**Hand-guided handling arm for parts up to 60 kg**

**Who needs it and why**
- Machine shops and assembly plants, where one operator moves compact castings and housings between pallet, machine and bench.
- They order one at a time for a particular station. We expect 24 a year.
- The product is a floor-standing, pneumatic, jointed manipulator arm with a clamp, guided by hand.

**What it must handle**
- 60 kg, parts 10 to 100 mm thick, held on two opposite faces. The centre of gravity lies up to 70 mm from the gripped edge.
- Middle of the grip from 800 to 1,700 mm above the floor.
- Reach of 1.8 m from the column's axis at every height.
- 270° round the column; the part can be turned 270° about the vertical.
- No more than 50 N of hand force to raise or lower the load once it moves.

**Duty**
- 200 full-weight picks a day, 250 days a year, for ten years, with pick and place a quarter turn apart.

**Safety**
- If the supply fails or a hose splits, the part stays gripped and at its height.
- If a part slips out, the arm rises no more than 300 mm.
- One mistaken touch must not release a part.
- When parked, the arm withstands an 80 N sideways push at the tool's turning axis.

**Site**
- Dry indoor shop with a 200 mm concrete floor.
- Shop air at 6 bar through a 12 mm hose; no electrical connection.
- Foot within 450 x 450 mm, air hose aside; 3.8 m clear height.
- No more than 450 kg in all.

**Cost**
- A middle-priced machine. It must be repairable with parts from ordinary suppliers.

---

## What 60 kg at arm's length asks

The part weighs 60 x 9.81 = 589 N. With the arm level, the tool's axis is 1,000 + 142 + 1,085 = 2,227 mm from the column's axis. The part's centre can lie a further 355 mm out, at the jaws' noses, so the part alone tips the column with 589 N x 2.582 m = 1.52 kN m. I estimate that the arm's own overhang adds 2.1 kN m, which makes 3.6 kN m.

The same 355 mm puts 209 N m on the tool's swivel.

## A rigid arm with an elbow

| Choice | Option | At the brief's limits | Result |
|---|---|---|---|
| Carrying | Tool on a rope | A 60 kg part 0.34 m off the rope, under a tool of about 60 kg, puts the common centre 0.17 m off: the tool tilts | out |
| | Carriage on a mast | About 2.8 kN m over rollers 300 mm apart is 9.3 kN on each set; at 0.5 % resistance, over 90 N | out, limit 50 N |
| | Parallelogram on ball bearings | Keeps the tool upright with low friction | chosen |
| Reaching | One arm | One radius at each height | out |
| | Arm and level forearm | Any radius between folded and stretched | chosen |
| Balancing | Weights only | About 1,363 N m / (9.81 x 0.428 m) = 325 kg, and they cannot follow the part | out, limit 450 kg |
| | Air only, 150 bore | 5.7 bar with a full load, too near the supply | out |
| | Air and small weights | 5.0 bar with a full load | chosen |

The links are 1,000 mm between pins and swing 37° each way, which gives 2 x 1,000 x sin 37° = 1,204 mm of lift. The jaws hang about 1,440 mm below the upper elbow pin. A mid-height of 1,250 mm therefore asks for a pivot near 2,690 mm; it is at 2,720.

The links are 60 mm square tubes, 140 mm apart. At the ends of travel the part's moment about the elbow pins, 589 N x 1.582 m, pulls on them with 932 / (0.14 x cos 37°) = 8.3 kN. With the arm's own weight I estimate 17 kN, so each pivot has two double-row bearings on a 35 mm pin.

The forearm's 76.1 x 5 tube is most stressed where it leaves the square root: the part's 589 N x 0.945 m and about 60 kg of tool x 9.81 x 0.59 m make 904 N m, which over 18.6 cm³ is 49 MPa.

## Lift: one pressure for every height

The cylinder pulls the tail down on a 205 mm lever. With a 150 bore and a 36 rod it gives 9,992 N at 6 bar, or 2,048 N m. The part needs 589 N m, which is 1.7 bar. The empty arm needs about 3.3 bar, to be set on the machine. A 125 bore would need 7.4 bar.

The two drums weigh 28 kg each and give 236 N m, worth 0.7 bar. They keep the full balance below the 5.3 bar at which the supply monitor stops the machine, and relieve the column by the same moment. A larger cylinder would cure only the first.

The cylinder leans as the tail swings. Its upper pin therefore stands 5 mm above the tail's axis. The lever then errs by 2.3 mm at most, about 20° above level, or 8,330 N x 2.3 / 940 = 20 N at the tool. With the pin on the axis the error is 5.2 mm and 54 N, over the whole allowance.

A stop valve in the cylinder's port holds the height when air or signal is lost. There is no mechanical lift brake.

## Turning by hand, parking by springs

Slew, elbow and swivel each turn on two taper roller bearings and are pushed by hand. At the slew the bearings' middles are 176 mm apart, so 3.6 kN m loads each with 20 kN; a 30214 carries well over 100 kN.

Springs apply the slew and elbow brakes, and air frees them. With two faces, a 143 mm radius and friction of 0.4:
- slew: 2 x 2,100 N x 0.4 x 0.143 m = 240 N m, or 108 N at full reach;
- elbow: 2 x 1,300 N x 0.4 x 0.143 m = 149 N m, or 137 N at the forearm's end.

The shoe's stem slides in a bushed guide, so the disc's drag does not bend the piston rod. The swivel has only a friction pad.

## A grip that holds without air

A 63 bore cylinder turns a rock shaft through a 205 mm lever. A double crank moves both jaws equally, 50 mm each, so the gap runs from 102 to 2 mm. I count on 1,800 N a jaw; the part then needs friction of at least 589 / (2 x 1,800) = 0.16 on polyurethane. Oily faces and a part that tilts off its centre ask for more grip, still to be worked out and tried.

Check valves in the cylinder's ports keep the force. Clamping and releasing both need two hands. Release also waits until the lift pressure has fallen below 3.5 bar, which shows that a part over about 7 kg rests on something.

## Pieces for 24 machines a year

Patterns and dies would not pay, so the frame is welded from cut plate and stock tube. The bearing seats and the bores for the pivot and cylinder pins are finished after welding.

| Pieces | Material | Process |
|---|---|---|
| Column, head post | S235 | sawn pipe |
| Column flanges | S355 | flame-cut, drilled |
| Other flanges, cheeks, tail plates | S355 | laser-cut |
| Links, forearm | S355 | sawn tube; one mandrel bend |
| Bearing housings, bosses | S355 | turned |
| Slew and elbow spindles | 42CrMo4 | turned, ground |
| Swivel spindle, pivot pins | C45 | turned, ground |
| Brake discs | S355 | laser-cut, ground |
| Counterweights | S235 | turned from billet |
| Tool frame | S235; top and back plates S355 | sawn and bent tube, plate |
| Jaw slides | aluminium 6061 | milled |
| Jaws | polyurethane (TPU) | sawn, drilled |
| Control box | DC01 | laser-cut, folded |

Cylinders, valves, bearings, the 7 litre reservoir and buffers are bought.

## Hoses past four joints

Main air rises inside column, spindle and post, so slewing only twists the hose. The tool's tubes share a 42 mm conduit. It leaves the lower link early and passes the elbow disc on a 150 mm arc. Its slack loop must be free to shift as the elbow turns.

## Assembly and service

Anchor the column, then bolt on the stub, spindle and disc. The head's housing goes over the spindle, and its upper bearing is set in the open before the post is bolted on. Links, lift cylinder and weights follow, then the forearm, and last the tool, built on a bench. Both calipers come off from outside for new linings.

## Check against the brief

- **Load, 60 kg:** lift met at 5.0 of 6 bar; grip not yet shown; proof load to be tested.
- **Thickness and centre of gravity:** met in nominal size; 102 to 2 mm gap, and 80 mm of jaw stands clear in front of the tool's frame. A 100 mm part has only 1 mm of room on each side as it enters. The tolerances of angles and jaws must be added up, and the jaws made thinner if they use up that room.
- **Grip height:** met, 702 to 1,879 mm, taking the less favourable jaw middle at each end.
- **Reach:** met, 2,026 mm at both ends of the lift.
- **Turning:** met, 330° at column and tool.
- **Hand force:** not yet shown; the balance error of 20 N leaves 30 N of the 50, worth 0.09 bar, for friction and the relay valve's own error, both to be tested.
- **Duty, 500,000 picks:** not yet shown, and to be tested. The column's wall sees 3.6 kN m / 84.8 cm³ = 42 MPa. Flanges 15 mm thick would dish and bend the wall, and I estimate 145 MPa at the seam's toe; a loaded quarter turn at full reach could change that by 205 MPa, too much for 500,000 such picks. The column flanges are therefore 30 mm thick. The 103 MPa of bending falls with the cube of the thickness, to 13 MPa, and the change to 1.41 x (42 + 13) = 78 MPa. The stub's wall, at 3.6 kN m / 82.0 cm³ = 44 MPa, stands nearer the bolts and is bent no more, so it sees 1.41 x (44 + 13) = 80 MPa at most. I take both seams as class 71 of EN 1993-1-9, which allows 71 x (2,000,000 / 500,000)^(1/3) / 1.35 = 83 MPa. That leaves 4 % on estimated loads and bending: both must be calculated exactly, and the stub's wall thickened if they come out higher. The upper link's welds and the spindles still need their own fatigue sums.
- **Air loss, split hose:** not fully met; valves hold lift and grip, but a partly split balance tube can let the arm sink more slowly than the 0.6 m/s at which the excess-flow valve shuts. The valves that set the balance must move from the tool's box to the head, flanged to the relay valve, so that no balance tube is left to split; a partly split lift hose is to be tested.
- **Lost part:** estimated rise 200 to 250 mm; to be tested.
- **Mistaken release:** two hands are always needed. The pressure lock does not protect parts under about 7 kg, which hang at less than 3.5 bar. It must switch below the empty arm's balance pressure, and empty jaws then need another way to open.
- **Parked push:** 108 N at a friction of 0.4; linings to be tested.
- **Air only:** met; one 12 mm hose at 6 bar feeds it, and nothing is electric.
- **Foot:** met, 400 mm square.
- **Clear height:** met, 3,377 mm with the arm raised.
- **Mass:** the pieces add up to about 427 kg, within 450. The 160 bore must fit into the 23 kg left. To be weighed.
- **Floor:** 3.6 kN m over the anchors' 467 mm diagonal puts up to 7.7 kN on one M16 anchor, set 125 mm deep; to be pull-tested.
- **Repair:** missed for the lift cylinder, whose 150 bore lies between the standard 125 and 160 and has to be ordered specially. A 160 bore must replace it, but a catalogue one is about 100 mm longer and 20 mm wider, for which there is no room between the pins and the drums. Lever, head and drums must be laid out anew round it, within the brief's grip heights, and the lift's pressure settings then change. Bearings, seals and the grip cylinder are catalogue sizes; sources for the spring-applied brake cylinders and the pressure sensors are still to be confirmed.
- **Cost:** not costed; pieces and bought parts must be priced for 24 a year, and the buyer asked for a target price.

Other trade-offs: the operator must dial in each part's weight, since nothing weighs it. A dial left at 60 kg drives a 10 kg part up with 490 N, so a balance valve that weighs the part must replace it; its circuit has to be worked out. The right handle, with the valve in its foot, hangs 268 mm below the longer jaw, so a set-down place needs an open front. Whether the buyer's pallets, machines and benches have one is an open question; if not, the handle must be raised. The flat jaws have no toe, so wide panels need another tool. The conduit bends tighter than three diameters at the head and swivel, and will wear there first, so its loops must be laid wider.

Five changes are not in the model below yet: the balance valves' move to the head, the release lock, the weighing valve, the 160 bore and the wider conduit loops. They all hold up its release.

design.py (build123d, millimetres) builds the pieces and their assembly, and ends with product, the parts list, where each made piece names the folder of its shop programs. Its other words: bodies: what moves as one, the first standing still; joins: how the copies of a body hold; joints: a tree, each at 0 in the pose drawn; stops: copies that meet at the end of a range; loops: pins that close a linkage; followers: pushed along until they touch; cables: drawn only; order: each copy with the way it comes from, and how far; show: about six seconds of the product at work; stands: false if it is held, hung or bolted down; mounted: what a wall, door or bench holds; in_place: wound, tied or threaded where it sits; carries: the load of its use; yearly: how many are made in a year; spec: the ratings, loads, sizes and flows of such a product; drives: what moves each axis; tools: tool points with their payload. Part 1 of 6:

FILE: design.py
"""Column-mounted pneumatic manipulator: slewing head, air-balanced parallelogram, swinging forearm, swivelling two-jaw clamp."""

import math
from collections import namedtuple

from build123d import *


# ---- Pose
PLATE_TURN = -28  # floor plate against the arm
DIP = 18.5  # arm below level
FOLD = -145  # forearm against the arm
TOOL_TURN = 55  # front of the tool against the arm

# ---- Ranges, each way from the middle
SLEW_SWING, LIFT_SWING, ELBOW_SWING, SWIVEL_SWING = 165, 37, 150, 165
JAW_STROKE = 50  # each jaw
PAYLOAD = 60  # kg: a part 10 to 100 thick, with its centre of gravity no further out than the jaws' noses

# ---- Fits and edges
SLIP = 0.02  # h6 pin in an H7 bore, taken off the pin
CUP_FIT = 0.03  # N7 seat round a bearing
PILOT_PLAY = 0.4  # turned piece or tube in a laser-cut hole
BUSH_FIT = 0.04  # a bush over its H7 seat
END_PLAY = 0.1  # beside a link that swings, between machined faces
WELD_PLAY = 0.5  # the same, where a welded or rolled face sets the gap
NIP = 1  # a pin is this much shorter than the fork that its caps clamp
LEAD = 1  # lead-in chamfer
EDGE = 0.5  # broken edge

# ---- Standard fasteners
PITCH = {5: 0.8, 6: 1, 8: 1.25, 10: 1.5, 12: 1.75, 16: 2, 24: 3}
CORE = {5: 4.2, 6: 5, 8: 6.8, 10: 8.5, 12: 10.2, 16: 14}
CLEAR = {5: 5.5, 6: 6.6, 8: 9, 10: 11, 12: 13.5, 16: 18, 24: 26}
HEXAGON = {8: (13, 5.3, 6.8), 10: (16, 6.4, 8.4), 12: (18, 7.5, 10.8), 16: (24, 10, 14.8), 24: (36, 15, 21.5)}  # flats, head, nut
SOCKET = {5: (8.5, 4), 6: (10, 5), 8: (13, 6), 10: (16, 8), 12: (18, 10)}  # head, key
BUTTON = {5: (9.5, 2.75, 3), 6: (10.5, 3.3, 4), 8: (14, 4.4, 5)}  # head, height, key
WASHER = {8: (8.4, 16, 1.6), 12: (13, 24, 2.5), 16: (17, 30, 3), 24: (25, 44, 4)}
WIDE_WASHER = {8: (8.4, 24, 2), 16: (17, 50, 3)}
RIVET_NUT = {5: (7, 10, 1, 12, 5.5), 6: (9, 13, 1.5, 16.5, 6.5), 10: (13, 19, 2, 22.5, 10)}  # hole, head, its height, body, thread
SHOULDER = {10: (8, 13, 16, 7), 12: (10, 16, 18, 9)}  # ISO 7379: thread, its length, head, its height
SINK = 2.24  # ISO 10642 head, in diameters
Port = namedtuple("Port", "d pitch deep flats tube")
G18, G38, G12 = Port(9.73, 0.907, 6, 13, 6), Port(16.66, 1.337, 8, 19, 8), Port(20.96, 1.814, 11, 24, 16)
AIR, PILOT, SIGNAL = G38.tube, G18.tube, 4  # tubes: to the tool and its cylinder, for balance and brakes, for signals

# ---- Floor plate and column
FLOOR_W, FLOOR_T, FLOOR_R, VENT_D = 400, 15, 15, 125
ANCHOR_GRID, ANCHOR, ANCHOR_H = 330, 16, 75  # M16 bonded anchors, 125 deep in the floor; only what stands out of it is drawn
COLUMN_D, COLUMN_WALL, COLUMN_L = 139.7, 6.35, 1680  # 5 inch pipe with a wall of 1/4 inch
GUSSETS, GUSSET_T, GUSSET_H, GUSSET_FOOT, GUSSET_TOP, SNIPE = 4, 5, 620, 102, 20, 12
GUSSET_HOLES = ((50, 105, 50), (42, 235, 40), (35, 345, 30))  # from the pipe, above the plate, diameter
FLANGE_D, FLANGE_T, FLANGE_PCD, FLANGE_BOLTS, FLANGE_BOLT = 310, 30, 265, 8, 16
FLANGE_BORE = 40  # only a way for the hose: the plate across the pipe keeps the flange from dishing and bending the wall at its seam
PIPE_D, PIPE_WALL = 159, 4.5  # stub and head post
STUB_L, STUB_CAP_D, PAD_T = 90, 185, 20
SERVICE_AT, SERVICE_R, SERVICE_SADDLE_Z = 100, 175, 1350  # air service unit with the shut-off valve, at hand height
HOSE_WAY, SPINDLE_WAY, COLUMN_WAY, POST_WAY = 25, 35, (40, 1470), (-25, 2270)  # the air goes up through column, spindle and post: bores, and angle and height of the holes

# ---- The three upright joints: a flanged spindle in two taper roller bearings, back to back
Taper = namedtuple("Taper", "name bore od width cone cup corner roller count angle lean apex slant grams")
Joint = namedtuple("Joint", "bearing land seal flange gap span length barrel nut nut_d nut_h pitch tab tongue")
SLEW = Joint(Taper("30214", 70, 125, 26.25, 24, 21, 2, 12.9, 20, 15.996, 14.144, -179.922, 199.5, (412, 838)), 90, 12, 20, 20, 190, 213, 150, "KM14", 92, 12, 2, 8, 3.5)
ELBOW = Joint(Taper("30210", 50, 90, 21.75, 20, 17, 1.5, 9.4, 20, 15.996, 14.12, -127.99, 143.474, (178, 362)), 60, 10, 46, 20, 88, 136, 110, "KM10", 70, 11, 1.5, 6, 2.5)
SWIVEL = Joint(Taper("30207", 35, 72, 18.25, 17, 15, 1.5, 8.7, 17, 13.856, 11.931, -117.359, 129.395, (106, 214)), 45, 10, 15, 5, 58, 95, 110, "KM7", 52, 8, 1.5, 6, 2.5)
SPINDLE_D, SPINDLE_PCD, SPIGOT_D, SPIGOT_L = 150, 120, 60, 8  # flange of all three spindles; at the swivel it is the tool flange
SPINDLE_BOLTS, SPINDLE_BOLT, TOOL_BOLTS, TOOL_BOLT = 8, 12, 6, 10
SEAL_GAP, TAB_T, THREAD_OVER, RELIEF_W, RELIEF_D, WAIST, CUP_STEP = 2, 1.5, 2, 4, 3, 0.25, 5
NOTCH_SIDE, NOTCH_UNDER, NOTCH_R = 1, 1.5, 3  # room round the square tongue of a DIN 5406 tab washer
HOLLOW_D, HOLLOW_L = 130, 120  # the slew housing is hollowed midway between its cups
NIPPLE, END_CAP_T = 6, 10
NIPPLE_AT, ELBOW_NIPPLE_TURN, SEAL_FIT = 225, 135, 0.3

# ---- Disc brakes and stops of slew and elbow
DISC_D, DISC_T, DISC_BORE, DISC_GAP = 330, 7, 90, 22  # ground on both faces from 8 mm plate
HEAD_FOOT_D, ELBOW_FOOT_D, FOOT_T, LUG_W, LUG_REACH = 190, 240, 15, 88, 221
BRAKE_R, SHOE_D, LINING_D, LINING_T, LINING_GAP, BRAKE_TRAVEL, SHIM_T = 143, 40, 38, 5, 0.5, 1, 1.5
SHOE_T, STEM_D, STEM_BUSH_D, STEM_BUSH_L, SEAM_ROOM = 5, 25, 28, 25, 6  # the shoe's stem slides in a bushed guide, which takes the drag off the piston rod
Brake = namedtuple("Brake", "bore side length grid rod out screw thread push grams")  # a spring pack applies it with push newtons; 5 bar releases it
SLEW_BRAKE, ELBOW_BRAKE, BRAKE_CAP = Brake(80, 95.5, 60, 72, 20, 9, 8, 12, 2100, (1450, 115)), Brake(63, 77.5, 52, 56.5, 16, 8, 6, 10, 1300, (920, 72)), 16
CALIPER_IN, CALIPER_STEP, CALIPER_OUT, CALIPER_W, CALIPER_T, CALIPER_PLAY = 123, 170, 205, 56, 10, 0.3
CALIPER_BOLT_R, CALIPER_BOLT_PITCH, CALIPER_BOLT, BRIDGE_T = 188, 28, 10, 12
SLEW_BRAKE_AT, ELBOW_BRAKE_AT = 85, -98
GUARD_T, GUARD_W, GUARD_DROP, GUARD_FRONT = 3, 100, 52, 44
BUMPER_D, BUMPER_L, BUMPER_DROP, BUMPER_SCREW, STOP_PIN_D, STOP_SPIGOT, STOP_PIN_UP = 90, 45, 29, 16, 45, 32, 8  # slew stop: a polyurethane roll under the foot, for 100 J
STOP_EAR_R, STOP_EAR_FLANK = 38, 75  # the foot's ear for it
TONGUE_T, TONGUE_REACH, TONGUE_AT = 20, 230, PLATE_TURN + 135  # what it meets on the stub, between two bolts and under the caliper's sweep
BLOCK_IN, BLOCK_L, BLOCK_T, BLOCK_H, BLOCK_BASE, BLOCK_SCREW, BLOCK_LUG_T, BLOCK_LUG_UP = 74, 46, 26, 20, 4, 6, 20, 4  # elbow stop: a polyurethane block each side of a lug, for 45 J
DOG_R, DOG_T, DOG_NOSE, STOP_SCREW, STOP_SCREWS = 121, 20, 3, 10, ((108, -9), (108, 9))  # what they meet on the disc

# ---- Head
PIVOT_Z, LINK_GAP = 2720, 140
HEAD_T, HEAD_BACK, HEAD_FRONT, HEAD_W, HEAD_Z, HEAD_BOLT_GRID, HEAD_BOLT, HEAD_HOLE = 12, -86, 96, 200, 2440, (136, 170), 12, 140
CHEEK_T, CHEEK_BACK, CHEEK_FRONT, CHEEK_TOP, CHEEK_R = 10, -70, 82, 65, 22
CLEVIS_X, CLEVIS_Z, CLEVIS_R, CLEVIS_KNEE, CLEVIS_RISE = -190, 1960, 32, 90, 60
TANK_AT, TANK_R, TANK_D, TANK_Z, TANK_H, TANK_DOME, TANK_WALL = -96, 196, 178, 2180, 330, 14, 3
TANK_INLET_AT, TANK_INLET_Z = 133, 2405
SADDLE_T, SADDLE_W, SADDLE_IN, SADDLE_OUT, SADDLE_HOLE, SADDLE_Z, SADDLE_BOLT, EAR_T = 10, 160, 50, 130, (112, 64), (2230, 2350), 10, 6
REST_AT, REST_D, REST_H, REST_W, REST_T, REST_NOTCH = 210, 50, 40, 60, 12, (14, 20)  # the buffer that the lower link comes down on, and its seat
LIMIT_THREAD, LIMIT_PITCH, LIMIT_DEEP, LIMIT_FLATS, LIMIT_COLLAR, LIMIT_D, LIMIT_L = 22, 1.5, 14, 27, 6, 19, 38  # screw-in limit valve: one beside that buffer, one in the handle's foot
PLUNGER_D, PLUNGER_TRAVEL, PLUNGER_HEAD, PLUNGER_PRESSED = 12, 16, 3, 5  # it shuts after 2; the bottom valve is pressed this far when the link touches its buffer
BOTTOM_VALVE_Y, STRIKER_W, STRIKER_T = 41, 24, 15
HOOD_W, HOOD_H, HOOD_DEEP, HOOD_T, HOOD_AT, HOOD_SCREWS = 130, 150, 80, 2, (58, 117), ((22, 54), (58, 54))
HOOD_GLAND = (30, 44)  # along the underside and out from the back
RELAY_W, RELAY_GRID = 60, 44  # relieving regulator

# ---- Parallelogram
ARM_L, LINK_W, LINK_WALL, LINK_R, LINK_END = 1000, 60, 5, 8, 34
BOSS_D, BOSS_L, BOSS_BORE = 90, 100, 64
PIN_D, RACE_OD, RACE_W, RACE_SPLIT = 35, 72, 27, 47  # bearing 3207
RING_D, FORK_GAP, RING_PLAY, COLLAR_W, COLLAR_PLAY = 42, 2, 0.2, 8, 0.6  # rings and sleeve have the abutment diameter of a 3207
CAP_D, CAP_T, CAP_EDGE, CAP_SCREW, CAP_DEEP = 82, 10, 2, 12, 25
TAIL_T, TAIL_NOSE, TAIL_NOSE_H, TAIL_H, TAIL_END_H = 10, 200, 72, 116, 100
LEVER_L, EYE_PIN_D, EYE_CAP_D, EYE_RING_D = 205, 30, 62, 40
EYE_UP = 5  # the pin over the tail's axis: it makes up for the cylinder's slant, so that one pressure balances at every height
WEIGHT_AT, WEIGHT_D, WEIGHT_L, WEIGHT_EDGE, WEIGHT_ROD, WEIGHT_ROD_L, SPACER_D, SPACER_L = 428, 205, 110, 4, 24, 740, 50, 45
STRAPS_AT, STRAP_W, STRAP_T, STRAP_PIN_D, STRAP_SCREW, STRAP_DEEP = (310, 660), 44, 10, 16, 8, 16
STRAP_BUSH_D, STRAP_FLANGE_D, STRAP_FLANGE_T = 22, 28, 3
BUFFER_AT, BUFFER_D, BUFFER_H, BUFFER_STUD = 150, 40, 45, 10  # between the links: a second stop, 3 degrees past each end

# ---- Lift cylinder: bore 150, stroke 275, tie rods
LIFT_BORE, LIFT_STROKE, LIFT_E, LIFT_BODY, LIFT_CAP, LIFT_TG, LIFT_ROD, LIFT_WH, LIFT_THREAD, LIFT_AM = 150, 275, 160, 410, 40, 130, 36, 25, 30, 55
LIFT_EYE, LIFT_EYE_D, LIFT_EYE_T, LIFT_SCREW, LIFT_NOSE = 60, 66, 15, 12, 15
ROD_BUFFER_D, ROD_BUFFER_L, ROD_WASHER_D, ROD_WASHER_T = 70, 25, 80, 6  # on the piston rod: it meets the cylinder's nose at the top of the lift
FUSE_FLATS, FUSE_L, PORT_VALVE_H, TAPS_AT = 27, 36, 28, (-36, 0, 42)  # what is screwed into its ports
RodEnd = namedtuple("RodEnd", "bore pitch ball ball_w eye_w head reach deep neck flats nut")
LIFT_END, GRIP_END = RodEnd(30, 2, 50.8, 37, 25, 70, 110, 51, 40, 41, (46, 15)), RodEnd(16, 1.5, 28.6, 21, 15, 42, 64, 28, 22, 22, (24, 8))

# ---- Elbow and forearm
ELBOW_AHEAD, ELBOW_DROP = 142, 227  # from the upper pin to the axis and to the top of the disc
ELBOW_CHEEK = ((88, -27), (56, 0), (39, 55), (-20, 55), (-45, 25))  # its outline over the upper pin
POST_LUG_W, POST_LUG_H, POST_LUG_T, POST_LUG_AT, POST_LUG_HOLES = 50, 153, 8, (42, -74), ((-8, 123), (8, 93))
CLIP_AT, CLIP_LEAN, CLIP_W, CLIP_T, CLIP_TAB = (84, -62), 35, 15, 2, 24  # holds the brake's sleeve
ROOT_W, ROOT_WALL, ROOT_R, ROOT_BACK, ROOT_FRONT, ROOT_END_T, NECK_T = 100, 4, 8, -81, 485, 4, 10
ROOT_PAD_L, ROOT_PAD_W, ROOT_PAD_R = 190, 150, 40
DOUBLER_L, DOUBLER_H, DOUBLER_T, DOUBLER_AT = 345, 62, 4, 195
TUBE_D, TUBE_WALL, TUBE_R, TUBE_RISE = 76.1, 5, 170, 4
FORE_L, FORE_DROP, FORE_FLANGE_T = 1085, 392, 15

# ---- Swivel
BELL_D, BELL_T, BELL_PCD, BELL_BOLTS, BELL_BOLT, RIB_W, RIB_H, RIB_T = 182, 12, 155, 4, 12, 32, 42, 6
PEG_R, PEG_AT, PEG_SCREW = 65, 45, 10  # stop screw in the spindle's flange
STOP_LUG_AT, STOP_LUG_W, STOP_LUG_T, STOP_LUG_R, STOP_LUG_GAP = 45, 17.6, 20, 78, 1  # on the housing
DRAG_SCREW, DRAG_L, DRAG_DEEP, DRAG_R = 10, 16, 11, 69.5  # friction screw in that lug: through disc springs it presses a pad on the flange's bare face
DRAG_PAD_D, DRAG_PAD_L, DRAG_STACK = 8.3, 6, (3.2, 8, 7)  # the springs are 8.4 long when free, and are drawn as one tube

# ---- Tool: x to the right, -y to the front, z = 0 under the swivel
TOOL_PLATE_D, TOOL_PLATE_T = 190, 12
BAR_W, BAR_WALL, BAR_R = 60, 3, 6  # square tube of post and spars
SPAR_Z, BEAM_Z, BEAM_LEFT, BEAM_DEEP = -420, -682, -288, 40  # the lever passes the beam with a finger gap of 25, ISO 13854
BACK_Y, BACK_T, BACK_W, BACK_TOP, BACK_BOTTOM, BACK_WINDOW = -140, 8, 300, -390, -725, (80, 180, 82, -550)
HOOP_D, HOOP_WALL, HOOP_X, HOOP_Y, HOOP_TOP, HOOP_BOTTOM, HOOP_R, HOOP_RAIL_R = 30, 2, 125, -260, -333, -803, 45, 4.5
SUPPORT_T, SUPPORT_OVER, SUPPORT_WINDOW = 10, 28, (68, 200)
GUIDE_D, GUIDE_Y, GUIDE_Z, GUIDE_SCREW, GUIDE_DEEP, GUIDE_BUSH_D, GUIDE_BUSH_L = 20, -220, (-420, -690), 10, 20, 23, 15
SLIDE_W, SLIDE_T, SLIDE_OVER, SLIDE_X, SLIDE_WINDOW = 86, 44, 20, 95, 62
SLIDE_SCREWS, SLIDE_SCREW_IN, SLIDE_SCREW, SLIDE_DEEP = (-461, -620), 12, 8, 20
ANGLE_W, ANGLE_H, ANGLE_T, ANGLE_SHORT = 50, 75, 8, 14
JAW_T, JAW_DEEP, JAW_TOP, JAW_EDGE, JAW_FACE, JAW_SCREW, JAW_BORE = 45, 105, -353, 2, 51, 8, 25
JAW_SLEEVE_D, JAW_SLEEVE_WALL, JAW_SLEEVE_L, JAW_SQUEEZE = 13, 2, 90, 0.5  # each screw is tightened on a steel sleeve, and its washer squeezes the pad this much
TIP_ROOM_D, TIP_ROOM_DEEP = 12, 4  # in the slide, under each jaw screw
JAW_HEEL = 5  # chamfer that clears the angle's root radius of 7
Jaw = namedtuple("Jaw", "side length screws pitch")
LEFT, RIGHT = Jaw(-1, 390, 6, 67), Jaw(1, 444, 8, 56)
SHAFT_Z, SHAFT_D, SQUARE, SHAFT_SCREW, SHAFT_DEEP = -530, 35, 24, 10, 20
END_WASHER_D, END_WASHER_T = 40, 6  # on the ends of the rock shaft and the guide rods
SLEEVE_D, SHAFT_BUSH_D, SHAFT_BUSH_L, SHAFT_FLANGE_D, SHAFT_FLANGE_T = 55, 39, 24, 47, 2
GRIP_Y, GRIP_LEVER, ARM_T, ARM_HUB, CRANK_TIP, LEVER_TIP = -45, 205, 15, 56, 26, 34
CRANK_R, CRANK_Y, JAW_LINK_L, JAW_LINK_W, DRIVE_UP = 66, -173, 90, 30, 57
DRIVE_PIN, DRIVE_PIN_L, DRIVE_BUSH_D, LINK_BUSH_L, LINK_PLAY = 12, 12, 14, 10, 0.5  # the links are ground from 12 mm plate, to run with this play a side on both their pins
DRIVE_POST, POST_BUSH_D, DRIVE_BASE, DRIVE_SPIGOT, DRIVE_SCREW = 16, 18, 30, 5, 8  # the post on a slide that its link pulls
GRIP_BORE, GRIP_STROKE, GRIP_BARREL_D, GRIP_CAP_D, GRIP_BODY, GRIP_CAP, GRIP_PORT_IN = 63, 160, 65.4, 70, 254, 28, 13  # round cylinder, bore 63
GRIP_NOSE, GRIP_NOSE_L, GRIP_NOSE_NUT, GRIP_ROD, GRIP_WH, GRIP_AM = 45, 33, (60, 10), 20, 45, 32
TRUNNION_L, TRUNNION_W, TRUNNION_T, TRUNNION_PIN, FORK_T, FORK_H = 64, 75, 20, 10, 10, 44
FORK_PAD_L, FORK_PAD_T = 70, 8  # under each fork plate: it spans the tube's flat and hands the moment to the side walls
SENSOR_Z, SENSOR_L, SENSOR_W, SENSOR_BAND = 47, 32, 16, 0.5  # beside the piston's magnet when the jaws have shut on nothing
PORT_SENSOR_FLATS, PORT_SENSOR_H = 32, 22  # a pressure sensor under the fitting in each of its ports
BARREL_TIE_Z = 218
BOX_W, BOX_H, BOX_DEEP, BOX_T, BOX_Z, DOOR_LIP, DOOR_OFF, DOOR_SCREW, DOOR_SCREW_GRID, DOOR_SCREW_IN = 246, 346, 148, 1.5, -210, 28, 4, 5, 250, 14
BOX_GRID, BOX_SCREW, RAIL_T, RAIL_W, RAIL_L = (170, 190), 8, 12, 30, 200
PANEL_W, PANEL_H, PANEL_T, PANEL_OFF = 210, 310, 8, 5
Gland = namedtuple("Gland", "thread body conduit")
BIG_GLAND, SMALL_GLAND = Gland(40, 54, 42), Gland(32, 42, 25)
GLAND_IN, GLANDS_UP, GLAND_L = 74, (90, 10, -80), 30
GAUGE_D, GAUGE_UP, STOP_HOLE, STOP_UP, STOP_IN = 40, 135, 22.5, 20, 85
VALVE_T, VALVE_SCREW, VALVE_GRID = 28, 5, 28
MANIFOLD_AT, GRIP_VALVE_AT, TWO_HANDS_AT = (0, 135), (0, -55), ((-45, -135), (45, -135))
REGULATOR_AT, CATCH_AT, THROTTLE_AT = ((x, 85) for x in (-48, 0, 48))
SELECTOR_AT, BRAKE_VALVE_AT, MONITOR_AT, SIGNALS_AT = ((x, 28) for x in (-72, -24, 24, 72))
SLIP_GATE_AT, LOCK_GATE_AT, RESET_AT, LOAD_GATE_AT = ((x, -16) for x in (-72, -24, 24, 72))
HOLD_AT, CLAMP_GATE_AT, ALARM_AT = ((x, -95) for x in (-48, 0, 48))
TRIM_UP, TRIM_THREAD, TRIM_NECK, TRIM_BODY, TRIM_KNOB_D, TRIM_KNOB_L = 85, 30, 10, 40, 27, 26  # the load regulator's knob stands out of the right wall, over the stop button
HANDLE_D, HANDLE_WALL, HANDLE_L, HANDLE_PLATE_X, HANDLE_PLATE_W, HANDLE_PLATE_H, HANDLE_PLATE_T = 25, 2.5, 210, 20, 140, 72, 8
GRIP_SLEEVE_D, GRIP_SLEEVE_L, SIDE_HANDLE_L, SIDE_HANDLE_X = 30, 100, 135, -265
STATION_L, STATION_W, STATION_H, STATION_GRID, STATION_SCREW, STATION_X = 115, 50, 36, 90, 6, -228
HAND_STOP_W, HAND_STOP_H, HAND_STOP_GRID = 56, 38, 42  # a second stop button, on the operator's side of the handle plate
THUMB_W, THUMB_T, THUMB_L, THUMB_SCREW, THUMB_SCREW_L, THUMB_EAR = 64, 44, 30, 6, 10, 22  # a valve head at the end of each grip; the left one has an ear for its sleeve
THUMB_BUTTON_D, SHROUD_D, SHROUD_H = 22, 28, 7  # its two buttons lie sunk in their shrouds

# ---- Conduits and their ties
PUSH_IN, FITTING_H, PLUG_D, PLUG_AT = 12, 26, 18, (120, -214)
DIVIDER_L, DIVIDER_W, DIVIDER_GRID, DIVIDER_Z, DIVIDER_X = 50, 50, 36, -540, -190
TIE_W, TIE_T, TIE_HEAD = 9, 1.6, 12
DOUBLER_TIE, ROOT_TIE, TUBE_TIES, LEG_TIES = 225, 412, (700, 820), (215, 305)
LINK_TIES, SLEEVE_TIES = (355, 615), (765, 845)  # the conduit leaves the link early enough to bend clear of the disc at full lift, so the last two ties hold only the brake's sleeve
SUPPLY_TUBE, SLEEVE, THIN_SLEEVE, BRAKE_SLEEVE = 12, 16, 12, 25  # blue hose; the sleeves over the tubes on the tool and at the elbow

# ---- Sizes that follow from these
FLANGE_Z = FLOOR_T + COLUMN_L + FLANGE_T
SLEW_Z = FLANGE_Z + FLANGE_T + STUB_L + PAD_T
SLEW_DISC_Z = SLEW_Z + SLEW.flange + DISC_T
HOUSING_TOP = SLEW_Z + SLEW.flange + SLEW.gap + SLEW.length
POST_Z = HOUSING_TOP + 2 * HEAD_T
FORK = BOSS_L / 2 + FORK_GAP  # inner face of the cheeks
TAIL_OUT = LINK_W / 2 + TAIL_T
STRAP_IN = LINK_W / 2 + STRAP_FLANGE_T + WELD_PLAY
FOOT_TOP = DISC_GAP + FOOT_T
CALIPER_FLOOR, CALIPER_TOP = -DISC_T - LINING_GAP - LINING_T, FOOT_TOP - SHIM_T
SHOE_GUIDE_Z = BRAKE_TRAVEL + LINING_T + SHOE_T + NIP
SHOE_GUIDE_L = FOOT_TOP + BRIDGE_T - NIP - SHOE_GUIDE_Z
STOP_R = (BUMPER_D + TONGUE_T) / 2 / math.sin(math.radians(180 - SLEW_SWING))
STOP_PIN_L = STOP_PIN_UP + FOOT_TOP + BUMPER_DROP
STRIKER_L = LINK_W / 2 + REST_H - LIMIT_COLLAR - PLUNGER_TRAVEL + PLUNGER_PRESSED
SWIVEL_TURN = TOOL_TURN - FOLD - PEG_AT - STOP_LUG_AT
ROOT_DROP = DISC_T + ELBOW.flange + PAD_T + ROOT_W / 2
BOX_Y = -BAR_W / 2 - RAIL_T
LEVER_Y = GRIP_Y - GRIP_END.ball_w / 2 - WASHER[GRIP_END.bore][2]  # rear face of the lever
SHAFT_L = LEVER_Y - CRANK_Y - 2 * ARM_T  # between its shoulders
SLEEVE_L = SHAFT_L - 2 * SHAFT_FLANGE_T - 2 * END_PLAY
TRUNNION_Z = SHAFT_Z + GRIP_WH + GRIP_END.nut[1] + GRIP_END.reach - TRUNNION_T / 2
SLIDE_BACK, SLIDE_FRONT = GUIDE_Y + SLIDE_T / 2, GUIDE_Y - SLIDE_T / 2
GUIDE_MID, GUIDE_SPAN = sum(GUIDE_Z) / 2, GUIDE_Z[0] - GUIDE_Z[1]
JAW_X, JAW_SINK = JAW_FACE + JAW_T / 2, JAW_DEEP - JAW_SLEEVE_L - JAW_SQUEEZE
PIN_L, EYE_PIN_L, STRAP_PIN_L, GUIDE_L = 2 * (FORK + CHEEK_T) - NIP, 2 * TAIL_OUT - NIP, 2 * (STRAP_IN + STRAP_T + END_PLAY), BACK_W - NIP
PIVOT_SLEEVE_L, RING_L, EYE_RING_L = BOSS_L - 2 * RACE_W, FORK_GAP + CHEEK_T, (LINK_W - LIFT_END.ball_w) / 2  # eye rings and pivot rings are faced to suit their welded forks
JAW_LINK_T, DRIVE_TOP = DRIVE_PIN_L - 2 * LINK_PLAY, CRANK_Y - SLIDE_BACK
DRIVE_SHOULDER = DRIVE_TOP - DRIVE_PIN_L
SHAFT_END, SLIDE_DRIVES = SHAFT_L / 2 + ARM_T - NIP, (SHAFT_Z + DRIVE_UP, SHAFT_Z - DRIVE_UP)
WEIGHT_BORE, RACE_SEAT = WASHER[WEIGHT_ROD][0], RACE_OD - CUP_FIT
LIFT_PIN = tuple(Vector(-LEVER_L, EYE_UP).rotate(Axis.Z, -DIP) + Vector(-CLEVIS_X, PIVOT_Z - CLEVIS_Z))[:2]
LIFT_SHUT = LIFT_EYE + LIFT_BODY + LIFT_WH + ROD_WASHER_T + LIFT_END.nut[1] + LIFT_END.reach
LIFT_OUT = math.hypot(*LIFT_PIN) - LIFT_SHUT

UP, DOWN = (Align.CENTER, Align.CENTER, Align.MIN), (Align.CENTER, Align.CENTER, Align.MAX)
FLIP, FRONT, ALONG_X = Rot(180, 0, 0), Rot(90, 0, 0), Rot(0, 90, 0)  # z turned downward, to -y, to +x
SIDES = (-1, 1)


def polar(radius, angle):
    return radius * math.cos(math.radians(angle)), radius * math.sin(math.radians(angle))


def circle_of(pcd, count):
    """The places of a bolt circle, straddling the x axis."""
    return [polar(pcd / 2, (k + 0.5) * 360 / count) for k in range(count)]


def grid_of(dx, dy):
    return [(x * dx / 2, y * dy / 2) for x in (-1, 1) for y in (-1, 1)]


def crank_angle(slide_x):
    """Direction of the upper crank pin when the right slide stands at slide_x."""
    reach = math.hypot(slide_x, DRIVE_UP)
    return math.degrees(math.atan2(DRIVE_UP, slide_x) + math.acos((CRANK_R**2 + reach**2 - JAW_LINK_L**2) / (2 * CRANK_R * reach)))


CRANK_PIN = polar(CRANK_R, crank_angle(SLIDE_X))
CRANK_SWING = crank_angle(SLIDE_X - JAW_STROKE) - crank_angle(SLIDE_X)


# ================================================================ Features


def holes(d, places):
    """Round holes in the sketch at hand."""
    with Locations(*places):
        Circle(d / 2, mode=Mode.SUBTRACT)


def tapped(d, depth):
    """A blind thread down from the places at hand, with its core hole and the drill's point."""
    core, floor = CORE[d], depth + 3 * PITCH[d]
    Cylinder(d / 2, depth, align=DOWN, mode=Mode.SUBTRACT)
    Cylinder(core / 2, floor, align=DOWN, mode=Mode.SUBTRACT)
    with Locations((0, 0, -floor)):
        Cone(0, core / 2, 0.3 * core, align=DOWN, mode=Mode.SUBTRACT)


def countersunk(d, depth):
    """A hole for an ISO 10642 screw, down from the places at hand."""
    CounterSinkHole(CLEAR[d] / 2, SINK * d / 2, depth, 90)


def rims(part, d):
    """The round edges of that diameter."""
    return part.edges().filter_by(GeomType.CIRCLE).filter_by(lambda e: abs(2 * e.radius - d) < 0.005)


def radial(angle, radius, z):
    """A place on a barrel, its z pointing outward."""
    return Rot(0, 0, angle) * Pos(radius, 0, z) * Rot(0, 90, 0)


def pipe(d, wall, length):
    with BuildPart() as tube:
        with BuildSketch():
            Circle(d / 2)
            Circle(d / 2 - wall, mode=Mode.SUBTRACT)
        extrude(amount=length)
    return tube.part


def square_tube(width, wall, r, start, end, depth=None):
    """Hollow section along x; depth is its size along y, if it is oblong."""
    with BuildPart() as tube:
        with BuildSketch(Plane.YZ.offset(start)):
            RectangleRounded(depth or width, width, r)
            RectangleRounded((depth or width) - 2 * wall, width - 2 * wall, r - wall, mode=Mode.SUBTRACT)
        extrude(amount=end - start)
    return tube.part


def ring(d, bore, length):
    with BuildPart() as part:
        Cylinder(d / 2, length, align=UP)
        Hole(bore / 2)
        chamfer(part.edges().filter_by(GeomType.CIRCLE), EDGE)
    return part.part


def pin(d, length, screw, depth):
    """A pin about its middle, tapped in both ends."""
    with BuildPart() as part:
        Cylinder(d / 2, length)
        chamfer(rims(part, d), LEAD)
        with Locations(Pos(0, 0, length / 2), Pos(0, 0, -length / 2) * Rot(180, 0, 0)):
            tapped(screw, depth)
    return part.part


def pin_cap(d):
    with BuildPart() as cap:
        Cylinder(d / 2, CAP_T, align=UP)
        chamfer(rims(cap, d).sort_by(Axis.Z)[-1], CAP_EDGE)
        chamfer(rims(cap, d).sort_by(Axis.Z)[0], EDGE)
        with Locations((0, 0, CAP_T)):
            countersunk(CAP_SCREW, CAP_T)
    return cap.part


def channel(width, depth, t, plane):
    """The section of a sheet folded to a U, inside radius one thickness."""
    with BuildSketch(plane) as section:
        with Locations((0, depth)):
            RectangleRounded(width, 2 * depth, 2 * t)
            RectangleRounded(width - 2 * t, 2 * (depth - t), t, mode=Mode.SUBTRACT)
        with Locations((0, 2 * depth)):
            Rectangle(width, 2 * depth, mode=Mode.SUBTRACT)
    return section.sketch


def pan(width, height, depth, t):
    """A sheet with four sides folded up, its underside on z = 0."""
    with BuildPart() as part:
        extrude(channel(width, depth, t, Plane.XZ), amount=height / 2 - 2 * t, both=True)
        extrude(channel(height, depth, t, Plane.YZ), amount=width / 2 - 2 * t, both=True)
    return part.part


# ================================================================ Base and column


def make_floor_plate():
    with BuildPart() as plate:
        with BuildSketch():
            RectangleRounded(FLOOR_W, FLOOR_W, FLOOR_R)
            holes(CLEAR[ANCHOR], grid_of(ANCHOR_GRID, ANCHOR_GRID))
            holes(VENT_D, [(0, 0)])  # vents the column
        extrude(amount=FLOOR_T)
    return plate.part


def make_gusset():
    with BuildPart() as gusset:
        with BuildSketch():
            Polygon((SNIPE, 0), (GUSSET_FOOT, 0), (GUSSET_TOP, GUSSET_H), (0, GUSSET_H), (0, SNIPE), align=None)
            for x, y, d in GUSSET_HOLES:
                holes(d, [(x, y)])
        extrude(amount=GUSSET_T)
    return gusset.part


COLUMN_HOLE = radial(COLUMN_WAY[0], COLUMN_D / 2, COLUMN_WAY[1] - FLOOR_T)


def make_column():
    with BuildPart() as column:
        add(pipe(COLUMN_D, COLUMN_WALL, COLUMN_L))
        with Locations(COLUMN_HOLE):
            Hole(HOSE_WAY / 2, COLUMN_D / 2)
    return column.part


def make_column_flange():
    with BuildPart() as flange:
        with BuildSketch():
            Circle(FLANGE_D / 2)
            holes(FLANGE_BORE, [(0, 0)])
            holes(CLEAR[FLANGE_BOLT], circle_of(FLANGE_PCD, FLANGE_BOLTS))
        extrude(amount=FLANGE_T)
    return flange.part


def make_stub_tube():
    return pipe(PIPE_D, PIPE_WALL, STUB_L)


def make_stub_cap():
    with BuildPart() as cap:
        with BuildSketch():
            Circle(STUB_CAP_D / 2)
            holes(SPIGOT_D + PILOT_PLAY, [(0, 0)])
            holes(SPINDLE_BOLT, circle_of(SPINDLE_PCD, SPINDLE_BOLTS))
        extrude(amount=PAD_T)
    return cap.part


def make_stop_tongue():
    """Out from the slew axis and up from the flange; it lies against the stub and the rim of its cap, and clears their seams."""
    top, wall, cap = STUB_L + PAD_T, PIPE_D / 2, STUB_CAP_D / 2
    with BuildPart() as tongue:
        with BuildSketch():
            Polygon((wall + SNIPE, 0), (FLANGE_D / 2 - SNIPE / 2, 0), (TONGUE_REACH, top - BUMPER_L), (TONGUE_REACH, top), (cap, top), (cap, top - PAD_T - SNIPE), (wall, top - PAD_T - 2 * SNIPE),
                    (wall, SNIPE), align=None)
        extrude(amount=TONGUE_T)
    return tongue.part


# ================================================================ Upright joints


def stations(j):
    """Heights over a spindle's mounting face: housing, first cone's back, second cone's back, end of the thread."""
    housing = j.flange + j.gap
    top = housing + j.span + j.bearing.width
    return housing, housing + j.seal + SEAL_GAP, top, top + TAB_T + j.nut_h + THREAD_OVER


def spindle_outline(j):
    """Radius and height, from the spigot on: flange, seal land, two bearing seats with a waist between, relief and thread. The cones slide on, as in a wheel hub."""
    _, shoulder, top, end = stations(j)
    r, seat, width = j.bearing.bore / 2, (j.bearing.bore - SLIP) / 2, j.bearing.width
    collar = [(DISC_BORE / 2, j.flange), (DISC_BORE / 2, j.flange + DISC_T), (j.land / 2, j.flange + DISC_T)] if j is ELBOW else [(j.land / 2, j.flange)]
    return [(SPIGOT_D / 2, -SPIGOT_L), (SPIGOT_D / 2, 0), (SPINDLE_D / 2, 0), (SPINDLE_D / 2, j.flange), *collar, (j.land / 2, shoulder - 2 * LEAD), (j.land / 2 - LEAD, shoulder),
            (seat, shoulder), (seat, shoulder + width), (r - WAIST, shoulder + width + LEAD), (r - WAIST, top - width - LEAD), (seat, top - width), (seat, top - RELIEF_W),
            (r - RELIEF_D / 2, top - RELIEF_W), (r - RELIEF_D / 2, top), (r, top), (r, end - j.pitch), (r - j.pitch, end)]


def spindle(j):
    """The shoulder has the largest fillet that the cone allows; the notch takes the tongue of the tab washer."""
    _, _, top, end = stations(j)
    r = j.bearing.bore / 2
    with BuildPart() as part:
        with BuildSketch(Plane.XZ):
            Polygon((0, -SPIGOT_L), *spindle_outline(j), (0, end), align=None)
        revolve(axis=Axis.Z)
        chamfer([*rims(part, SPINDLE_D), rims(part, SPIGOT_D).sort_by(Axis.Z)[0]], LEAD)
        fillet(rims(part, j.bearing.bore - SLIP).sort_by(Axis.Z)[0], j.bearing.corner)
        with BuildSketch(Plane.XY.offset(top - RELIEF_W)):
            with Locations((r - j.tongue - NOTCH_UNDER, 0)):
                RectangleRounded(2 * j.tab, j.tab + 2 * NOTCH_SIDE, NOTCH_R, align=(Align.MIN, Align.CENTER))
        extrude(amount=end, mode=Mode.SUBTRACT)
    return part.part


def disc_spindle(j):
    with BuildPart() as part:
        add(spindle(j))
        with Locations(*circle_of(SPINDLE_PCD, SPINDLE_BOLTS)):
            Hole(CLEAR[SPINDLE_BOLT] / 2)
    return part.part


def make_slew_spindle():
    with BuildPart() as part:
        add(disc_spindle(SLEW))
        Hole(SPINDLE_WAY / 2)
        chamfer(rims(part, SPINDLE_WAY), LEAD)
    return part.part


def make_elbow_spindle():
    return disc_spindle(ELBOW)


def make_swivel_spindle():
    with BuildPart() as part:
        add(spindle(SWIVEL))  # tool flange: 150 across, six M10 on 120, spigot 60
        with Locations(*circle_of(SPINDLE_PCD, TOOL_BOLTS)):
            Hole(TOOL_BOLT / 2)
        with Locations((PEG_R, 0)):
            Hole(PEG_SCREW / 2)
    return part.part


def cup_shoulder(j):
    return j.seal + SEAL_GAP + j.bearing.width


def housing_middle(j):
    return (cup_shoulder(j) + j.span) / 2


def cup_seat(j):
    return j.bearing.od - CUP_FIT


def housing(j):
    """A barrel with a cup seat in each end; the seal shares the first seat's bore."""
    with BuildPart() as part:
        Cylinder(j.barrel / 2, j.length, align=UP)
        Hole(j.bearing.od / 2 - CUP_STEP)
        Cylinder(cup_seat(j) / 2, cup_shoulder(j), align=UP, mode=Mode.SUBTRACT)
        with Locations((0, 0, j.span)):
            Cylinder(cup_seat(j) / 2, j.length, align=UP, mode=Mode.SUBTRACT)
        mouths = rims(part, cup_seat(j)).sort_by(Axis.Z)
        chamfer([mouths[0], mouths[-1], rims(part, j.barrel).sort_by(Axis.Z)[0]], LEAD)
        with Locations(radial(NIPPLE_AT, j.barrel / 2, housing_middle(j))):
            Cylinder(NIPPLE / 2, j.barrel / 2, align=DOWN, mode=Mode.SUBTRACT)  # grease nipple
    return part.part


def plain_housing(j):
    with BuildPart() as part:
        add(housing(j))
        chamfer(rims(part, j.barrel).sort_by(Axis.Z)[-1], LEAD)
    return part.part


def make_slew_housing():
    with BuildPart() as part:
        add(plain_housing(SLEW))
        with Locations((0, 0, housing_middle(SLEW))):
            Cylinder(HOLLOW_D / 2, HOLLOW_L, mode=Mode.SUBTRACT)
    return part.part


def make_elbow_housing():
    return plain_housing(ELBOW)


def make_swivel_housing():
    with BuildPart() as part:
        add(housing(SWIVEL))
        with BuildSketch(Plane.XY.offset(SWIVEL.length)):
            Circle(BELL_D / 2)
            Circle(SWIVEL.barrel / 2, mode=Mode.SUBTRACT)
            holes(CLEAR[BELL_BOLT], circle_of(BELL_PCD, BELL_BOLTS))
        extrude(amount=-BELL_T)
        chamfer(rims(part, BELL_D), LEAD)
    return part.part


def make_stop_lug():
    """About the swivel's axis: the stop screw meets either side of it, and it guides the friction pad."""
    with BuildPart() as lug:
        with BuildSketch():
            Rectangle(STOP_LUG_R, STOP_LUG_W, align=(Align.MIN, Align.CENTER))
            holes(SWIVEL.barrel, [(0, 0)])
            holes(CORE[DRAG_SCREW], [(DRAG_R, 0)])
        extrude(amount=STOP_LUG_T)
        with Locations((DRAG_R, 0, STOP_LUG_T)):
            Cylinder(DRAG_SCREW / 2, DRAG_DEEP, align=DOWN, mode=Mode.SUBTRACT)
    return lug.part


def make_friction_pad():
    with BuildPart() as pad:
        Cylinder(DRAG_PAD_D / 2, DRAG_PAD_L, align=UP)
        chamfer(rims(pad, DRAG_PAD_D), EDGE)
    return pad.part


def make_swivel_rib():
    with BuildPart() as rib:
        with BuildSketch():
            Polygon((0, 0), (RIB_W, 0), (RIB_W, RIB_T), (RIB_T, RIB_H), (0, RIB_H), align=None)
        extrude(amount=RIB_T)
    return rib.part


# ================================================================ Brakes and stops


def make_brake_disc():
    with BuildPart() as disc:
        with BuildSketch():
            Circle(DISC_D / 2)
            holes(DISC_BORE + PILOT_PLAY, [(0, 0)])
            holes(CLEAR[SPINDLE_BOLT], circle_of(SPINDLE_PCD, SPINDLE_BOLTS))
            holes(STOP_SCREW + 2 * END_PLAY, STOP_SCREWS)
        extrude(amount=DISC_T)
    return disc.part


def brake_screws(b):
    return [(BRAKE_R + x, y) for x, y in grid_of(b.grid, b.grid)]


def shoe_height(b):
    return FOOT_TOP + BRIDGE_T - b.out - LINING_T - BRAKE_TRAVEL


CALIPER_BOLTS = [(CALIPER_BOLT_R, y * CALIPER_BOLT_PITCH / 2) for y in (-1, 1)]
GUARD_HOLES = grid_of(ELBOW_BRAKE.grid, ELBOW_BRAKE.grid)
STOP_EAR, BLOCK_LUG_AT = Rot(0, 0, TONGUE_AT - 180 - SLEW_BRAKE_AT), Rot(0, 0, 180 - ELBOW_BRAKE_AT)
BLOCK_HOLE = (BLOCK_IN + BLOCK_L / 2, -BLOCK_H / 2)


def foot(j, d):
    """The outline of the collar round a housing, with a lug along x; the caliper floats in its window and hands the braking force to its sides."""
    with BuildSketch() as outline:
        Circle(d / 2)
        Rectangle(LUG_REACH, LUG_W, align=(Align.MIN, Align.CENTER))
        fillet(outline.vertices().filter_by(lambda v: v.X > 0), FOOT_T / 2)
        holes(j.barrel + PILOT_PLAY, [(0, 0)])
        with Locations(((CALIPER_STEP + CALIPER_OUT) / 2, 0)):
            Rectangle(CALIPER_OUT - CALIPER_STEP + 2 * CALIPER_PLAY, CALIPER_W + 2 * CALIPER_PLAY, mode=Mode.SUBTRACT)
        with Locations(((BRAKE_R + CALIPER_STEP) / 2, 0)):
            SlotCenterToCenter(CALIPER_STEP - BRAKE_R, SHOE_D + 2 * LEAD, mode=Mode.SUBTRACT)
        holes(SHOE_D + 2 * SEAM_ROOM, [(BRAKE_R, 0)])
    return outline.sketch


def make_head_foot():
    """Its ear carries the stop pin."""
    (x, y), (u, v) = polar(HEAD_FOOT_D / 2, STOP_EAR_FLANK), polar(STOP_EAR_R, STOP_EAR_FLANK)
    with BuildPart() as plate:
        with BuildSketch():
            add(foot(SLEW, HEAD_FOOT_D))
            with Locations(STOP_EAR):
                Polygon((x, -y), (STOP_R + u, -v), (STOP_R + u, v), (x, y), align=None)
                with Locations((STOP_R, 0)):
                    Circle(STOP_EAR_R)
                    Circle((STOP_PIN_D + PILOT_PLAY) / 2, mode=Mode.SUBTRACT)
            holes(SLEW.barrel + PILOT_PLAY, [(0, 0)])
        extrude(amount=FOOT_T)
    return plate.part


def make_elbow_foot():
    """The notch takes the buffer lug."""
    with BuildPart() as plate:
        with BuildSketch():
            add(foot(ELBOW, ELBOW_FOOT_D))
            with Locations(BLOCK_LUG_AT * Pos(BLOCK_IN, 0)):
                Rectangle(2 * BLOCK_L, BLOCK_LUG_T + PILOT_PLAY, align=(Align.MIN, Align.CENTER), mode=Mode.SUBTRACT)
        extrude(amount=FOOT_T)
    return plate.part


def make_stop_pin():
    """From its shoulder: the shank is welded through the foot, the spigot carries the buffer."""
    with BuildPart() as part:
        Cylinder(STOP_PIN_D / 2, STOP_PIN_L, align=DOWN)
        Cylinder(STOP_SPIGOT / 2, BUMPER_L, align=UP)
        chamfer([*rims(part, STOP_PIN_D), rims(part, STOP_SPIGOT).sort_by(Axis.Z)[-1]], LEAD)
        with Locations((0, 0, BUMPER_L)):
            tapped(BUMPER_SCREW, CAP_DEEP)
    return part.part


def make_buffer_lug():
    """Out from the elbow's axis and up from the foot's underside."""
    with BuildPart() as lug:
        with BuildSketch():
            with Locations((BLOCK_IN, -BLOCK_H)):
                Rectangle(BLOCK_L, BLOCK_H + FOOT_T + BLOCK_LUG_UP, align=Align.MIN)
            holes(BLOCK_SCREW, [BLOCK_HOLE])
        extrude(amount=BLOCK_LUG_T)
    return lug.part


def make_stop_dog():
    """About the elbow's axis: at each end of the swing one flank lies flat on a buffer."""
    flank = 180 - ELBOW_SWING
    apex, (x, y) = (BLOCK_LUG_T / 2 + BLOCK_T) / math.sin(math.radians(flank)), polar(DOG_R, flank)
    with BuildPart() as dog:
        with BuildSketch() as outline:
            Polygon((apex, 0), (apex + x, -y), (apex + x, y), align=None)
            Circle(DOG_R, mode=Mode.INTERSECT)
            fillet(outline.vertices().filter_by(lambda v: v.X < DOG_R - LEAD), DOG_NOSE)
            holes(STOP_SCREW, STOP_SCREWS)
        extrude(amount=DOG_T)
    return dog.part


def bridge(b):
    """Joins the jaw to the brake cylinder and the shoe's guide, and lies on the foot while the brake is off."""
    back = BRAKE_R - b.side / 2
    with BuildPart() as plate:
        with BuildSketch():
            with Locations(((back + CALIPER_OUT) / 2, 0)):
                RectangleRounded(CALIPER_OUT - back, b.side, BRIDGE_T / 2)
            holes(SHOE_D + PILOT_PLAY, [(BRAKE_R, 0)])
            holes(CALIPER_BOLT, CALIPER_BOLTS)
            holes(b.screw, brake_screws(b))
        extrude(amount=BRIDGE_T)
    return plate.part


def make_slew_bridge():
    return bridge(SLEW_BRAKE)


def make_elbow_bridge():
    return bridge(ELBOW_BRAKE)


def make_shoe_guide():
    """Welded into the bridge from below; it reaches down through the foot to the shoe's head."""
    return ring(SHOE_D, STEM_BUSH_D, SHOE_GUIDE_L)


def brake_shoe(b):
    """From the piston rod's end: a stud for the rod, a stem for the guide, and a head for the lining."""
    with BuildPart() as shoe:
        Cylinder((STEM_D - SLIP) / 2, shoe_height(b), align=DOWN)
        chamfer(rims(shoe, STEM_D - SLIP).sort_by(Axis.Z)[-1], LEAD)
        with Locations((0, 0, -shoe_height(b))):
            Cylinder(SHOE_D / 2, SHOE_T, align=UP)
        chamfer(rims(shoe, SHOE_D), EDGE)
        Cylinder(b.thread / 2 - RELIEF_D / 2, RELIEF_W, align=UP)
        with Locations((0, 0, RELIEF_W)):
            Cylinder(b.thread / 2, b.thread, align=UP)
        chamfer(rims(shoe, b.thread).sort_by(Axis.Z)[-1], LEAD)
    return shoe.part


def make_slew_shoe():
    return brake_shoe(SLEW_BRAKE)


def make_elbow_shoe():
    return brake_shoe(ELBOW_BRAKE)


def make_caliper_shim():
    """Chosen so that the lower lining hangs clear of the disc."""
    with BuildPart() as shim:
        with BuildSketch():
            with Locations((CALIPER_STEP, 0)):
                Rectangle(CALIPER_OUT - CALIPER_STEP, CALIPER_W, align=(Align.MIN, Align.CENTER))
            holes(CLEAR[CALIPER_BOLT], CALIPER_BOLTS)
        extrude(amount=SHIM_T)
    return shim.part


CALIPER_SEATS = [Pos(x, y, CALIPER_FLOOR - CALIPER_T) * FLIP for x, y in CALIPER_BOLTS]


def make_caliper_jaw():
    """Reaches round the disc's rim and carries the lower lining; z = 0 is the top of the disc. Its screws lie flush, so that the conduit passes under it."""
    bottom = CALIPER_FLOOR - CALIPER_T
    with BuildPart() as jaw:
        with BuildSketch(Plane.XZ):
            Polygon((CALIPER_IN, bottom), (CALIPER_OUT, bottom), (CALIPER_OUT, CALIPER_TOP), (CALIPER_STEP, CALIPER_TOP), (CALIPER_STEP, CALIPER_FLOOR), (CALIPER_IN, CALIPER_FLOOR), align=None)
        extrude(amount=CALIPER_W / 2, both=True)
        with Locations(*CALIPER_SEATS):
            countersunk(CALIPER_BOLT, CALIPER_TOP - bottom)
    return jaw.part


def make_brake_guard():
    """A roof on the elbow brake's cylinder, with a skirt on the left and a half skirt in front."""
    half = GUARD_W / 2 - 2 * GUARD_T
    with BuildPart() as guard:
        add(pan(GUARD_W, GUARD_W, GUARD_DROP, GUARD_T))
        with Locations((-half, -half, 0)):
            Box(GUARD_W, GUARD_W, GUARD_DROP, align=Align.MIN, mode=Mode.INTERSECT)
        with Locations((half, half - GUARD_FRONT, 0)):
            Box(GUARD_W, GUARD_W, GUARD_DROP, align=(Align.MIN, Align.MAX, Align.MIN), mode=Mode.SUBTRACT)
        with Locations(*GUARD_HOLES):
            Hole(CLEAR[ELBOW_BRAKE.screw] / 2)
    return guard.part

# ================================================================ Head


POST_HOLE = radial(POST_WAY[0], PIPE_D / 2, POST_WAY[1] - POST_Z)


def make_head_post():
    with BuildPart() as post:
        add(pipe(PIPE_D, PIPE_WALL, HEAD_Z - HEAD_T - POST_Z))
        with Locations(POST_HOLE):
            Hole(HOSE_WAY / 2, PIPE_D / 2)
    return post.part


REST = Pos(0, 0, PIVOT_Z - LINK_GAP) * Rot(0, LIFT_SWING, 0) * Pos(REST_AT, 0, -LINK_W / 2 - REST_H)  # the buffer's base, square to the link at its lowest


def make_rest_plate():
    """It carries the buffer and, on the far side, the bottom valve."""
    with BuildPart() as plate:
        with BuildSketch():
            with Locations((0, -REST_W / 2)):
                RectangleRounded(REST_W, REST_W / 2 + BOTTOM_VALVE_Y + LIMIT_THREAD, REST_T, align=(Align.CENTER, Align.MIN))
            holes(BUFFER_STUD, [(0, 0)])
            holes(LIMIT_THREAD, [(0, BOTTOM_VALVE_Y)])
        extrude(amount=REST_T)
    return plate.part


def make_rest_rib():
    """From the middle of the rest plate's underside back to the post; the notch clears the buffer's stud."""
    wall, (x, y) = PIPE_D / 2 - (REST * Pos(0, 0, -REST_T)).position.X, polar(REST_D / 2, -LIFT_SWING)
    with BuildPart() as rib:
        with BuildSketch():
            Polygon((x, y), (-x, -y), (wall, -y), (wall, y - (x - wall) / math.tan(math.radians(LIFT_SWING))), align=None)
            Rectangle(REST_NOTCH[0], 2 * REST_NOTCH[1], rotation=-LIFT_SWING, mode=Mode.SUBTRACT)
        extrude(amount=REST_T)
    return rib.part


def head_plate(hole):
    with BuildPart() as plate:
        with BuildSketch():
            with Locations(((HEAD_BACK + HEAD_FRONT) / 2, 0)):
                RectangleRounded(HEAD_FRONT - HEAD_BACK, HEAD_W, HEAD_T)
            holes(CLEAR[HEAD_BOLT], grid_of(*HEAD_BOLT_GRID))
            if hole:
                holes(hole, [(0, 0)])
        extrude(amount=HEAD_T)
    return plate.part


def make_post_plate():
    """One at each end of the post and one on the slew housing: the upper bearing is fitted and set before the post is bolted on."""
    return head_plate(HEAD_HOLE)


def make_head_plate():
    return head_plate(None)


PIVOT_HOLES = [(0, 0), (0, -LINK_GAP)]


def head_cheek(screws):
    with BuildPart() as cheek:
        with BuildSketch() as outline:
            with Locations((CHEEK_BACK, CHEEK_TOP)):
                Rectangle(CHEEK_FRONT - CHEEK_BACK, PIVOT_Z + CHEEK_TOP - HEAD_Z - HEAD_T, align=(Align.MIN, Align.MAX))
            fillet(outline.vertices().group_by(Axis.Y)[-1], CHEEK_R)
            holes(RING_D, PIVOT_HOLES)
            if screws:
                holes(STATION_SCREW, screws)
        extrude(amount=CHEEK_T)
        chamfer(rims(cheek, RING_D), EDGE)
    return cheek.part


def make_near_cheek():
    return head_cheek(())


def make_far_cheek():
    return head_cheek(HOOD_SCREWS)


def make_cylinder_lug():
    """About the cylinder's lower pin; it stands on the foot and against the housing."""
    root = -CLEVIS_X - math.sqrt((SLEW.barrel / 2) ** 2 - (LINK_W / 2) ** 2)
    sole = SLEW_DISC_Z + FOOT_TOP - CLEVIS_Z
    with BuildPart() as lug:
        with BuildSketch():
            Circle(CLEVIS_R)
            Polygon((0, sole), (root, sole), (root, CLEVIS_RISE), (CLEVIS_KNEE, CLEVIS_R), (0, CLEVIS_R), align=None)
            holes(EYE_PIN_D, [(0, 0)])
        extrude(amount=TAIL_T)
    return lug.part


SADDLE_HOLES = [(SADDLE_HOLE[0], y * SADDLE_HOLE[1]) for y in (-1, 1)]


def saddle(d):
    """A shelf on a pipe of that diameter, hollowed for the reservoir or the filter's bowl."""
    with BuildPart() as shelf:
        with BuildSketch() as outline:
            with Locations((SADDLE_IN, 0)):
                Rectangle(SADDLE_OUT - SADDLE_IN, SADDLE_W, align=(Align.MIN, Align.CENTER))
            fillet(outline.vertices(), SADDLE_T / 2)
            holes(d, [(0, 0)])
            holes(TANK_D + 2 * TANK_WALL, [(TANK_R, 0)])
            holes(SADDLE_BOLT, SADDLE_HOLES)
        extrude(amount=SADDLE_T)
    return shelf.part


def make_saddle():
    return saddle(PIPE_D)


def make_service_saddle():
    return saddle(COLUMN_D)


HOOD_HOLES = [(HOOD_AT[0] - x, y - HOOD_AT[1]) for x, y in HOOD_SCREWS]
RELAY_HOLES = [(x * RELAY_GRID / 2, 0) for x in (-1, 1)]
HOOD_ENTRY, ENTRY_HOLE = Pos(HOOD_GLAND[0], -HOOD_H / 2, HOOD_GLAND[1]) * Rot(90, 0, 0), BIG_GLAND.thread + 2 * PILOT_PLAY
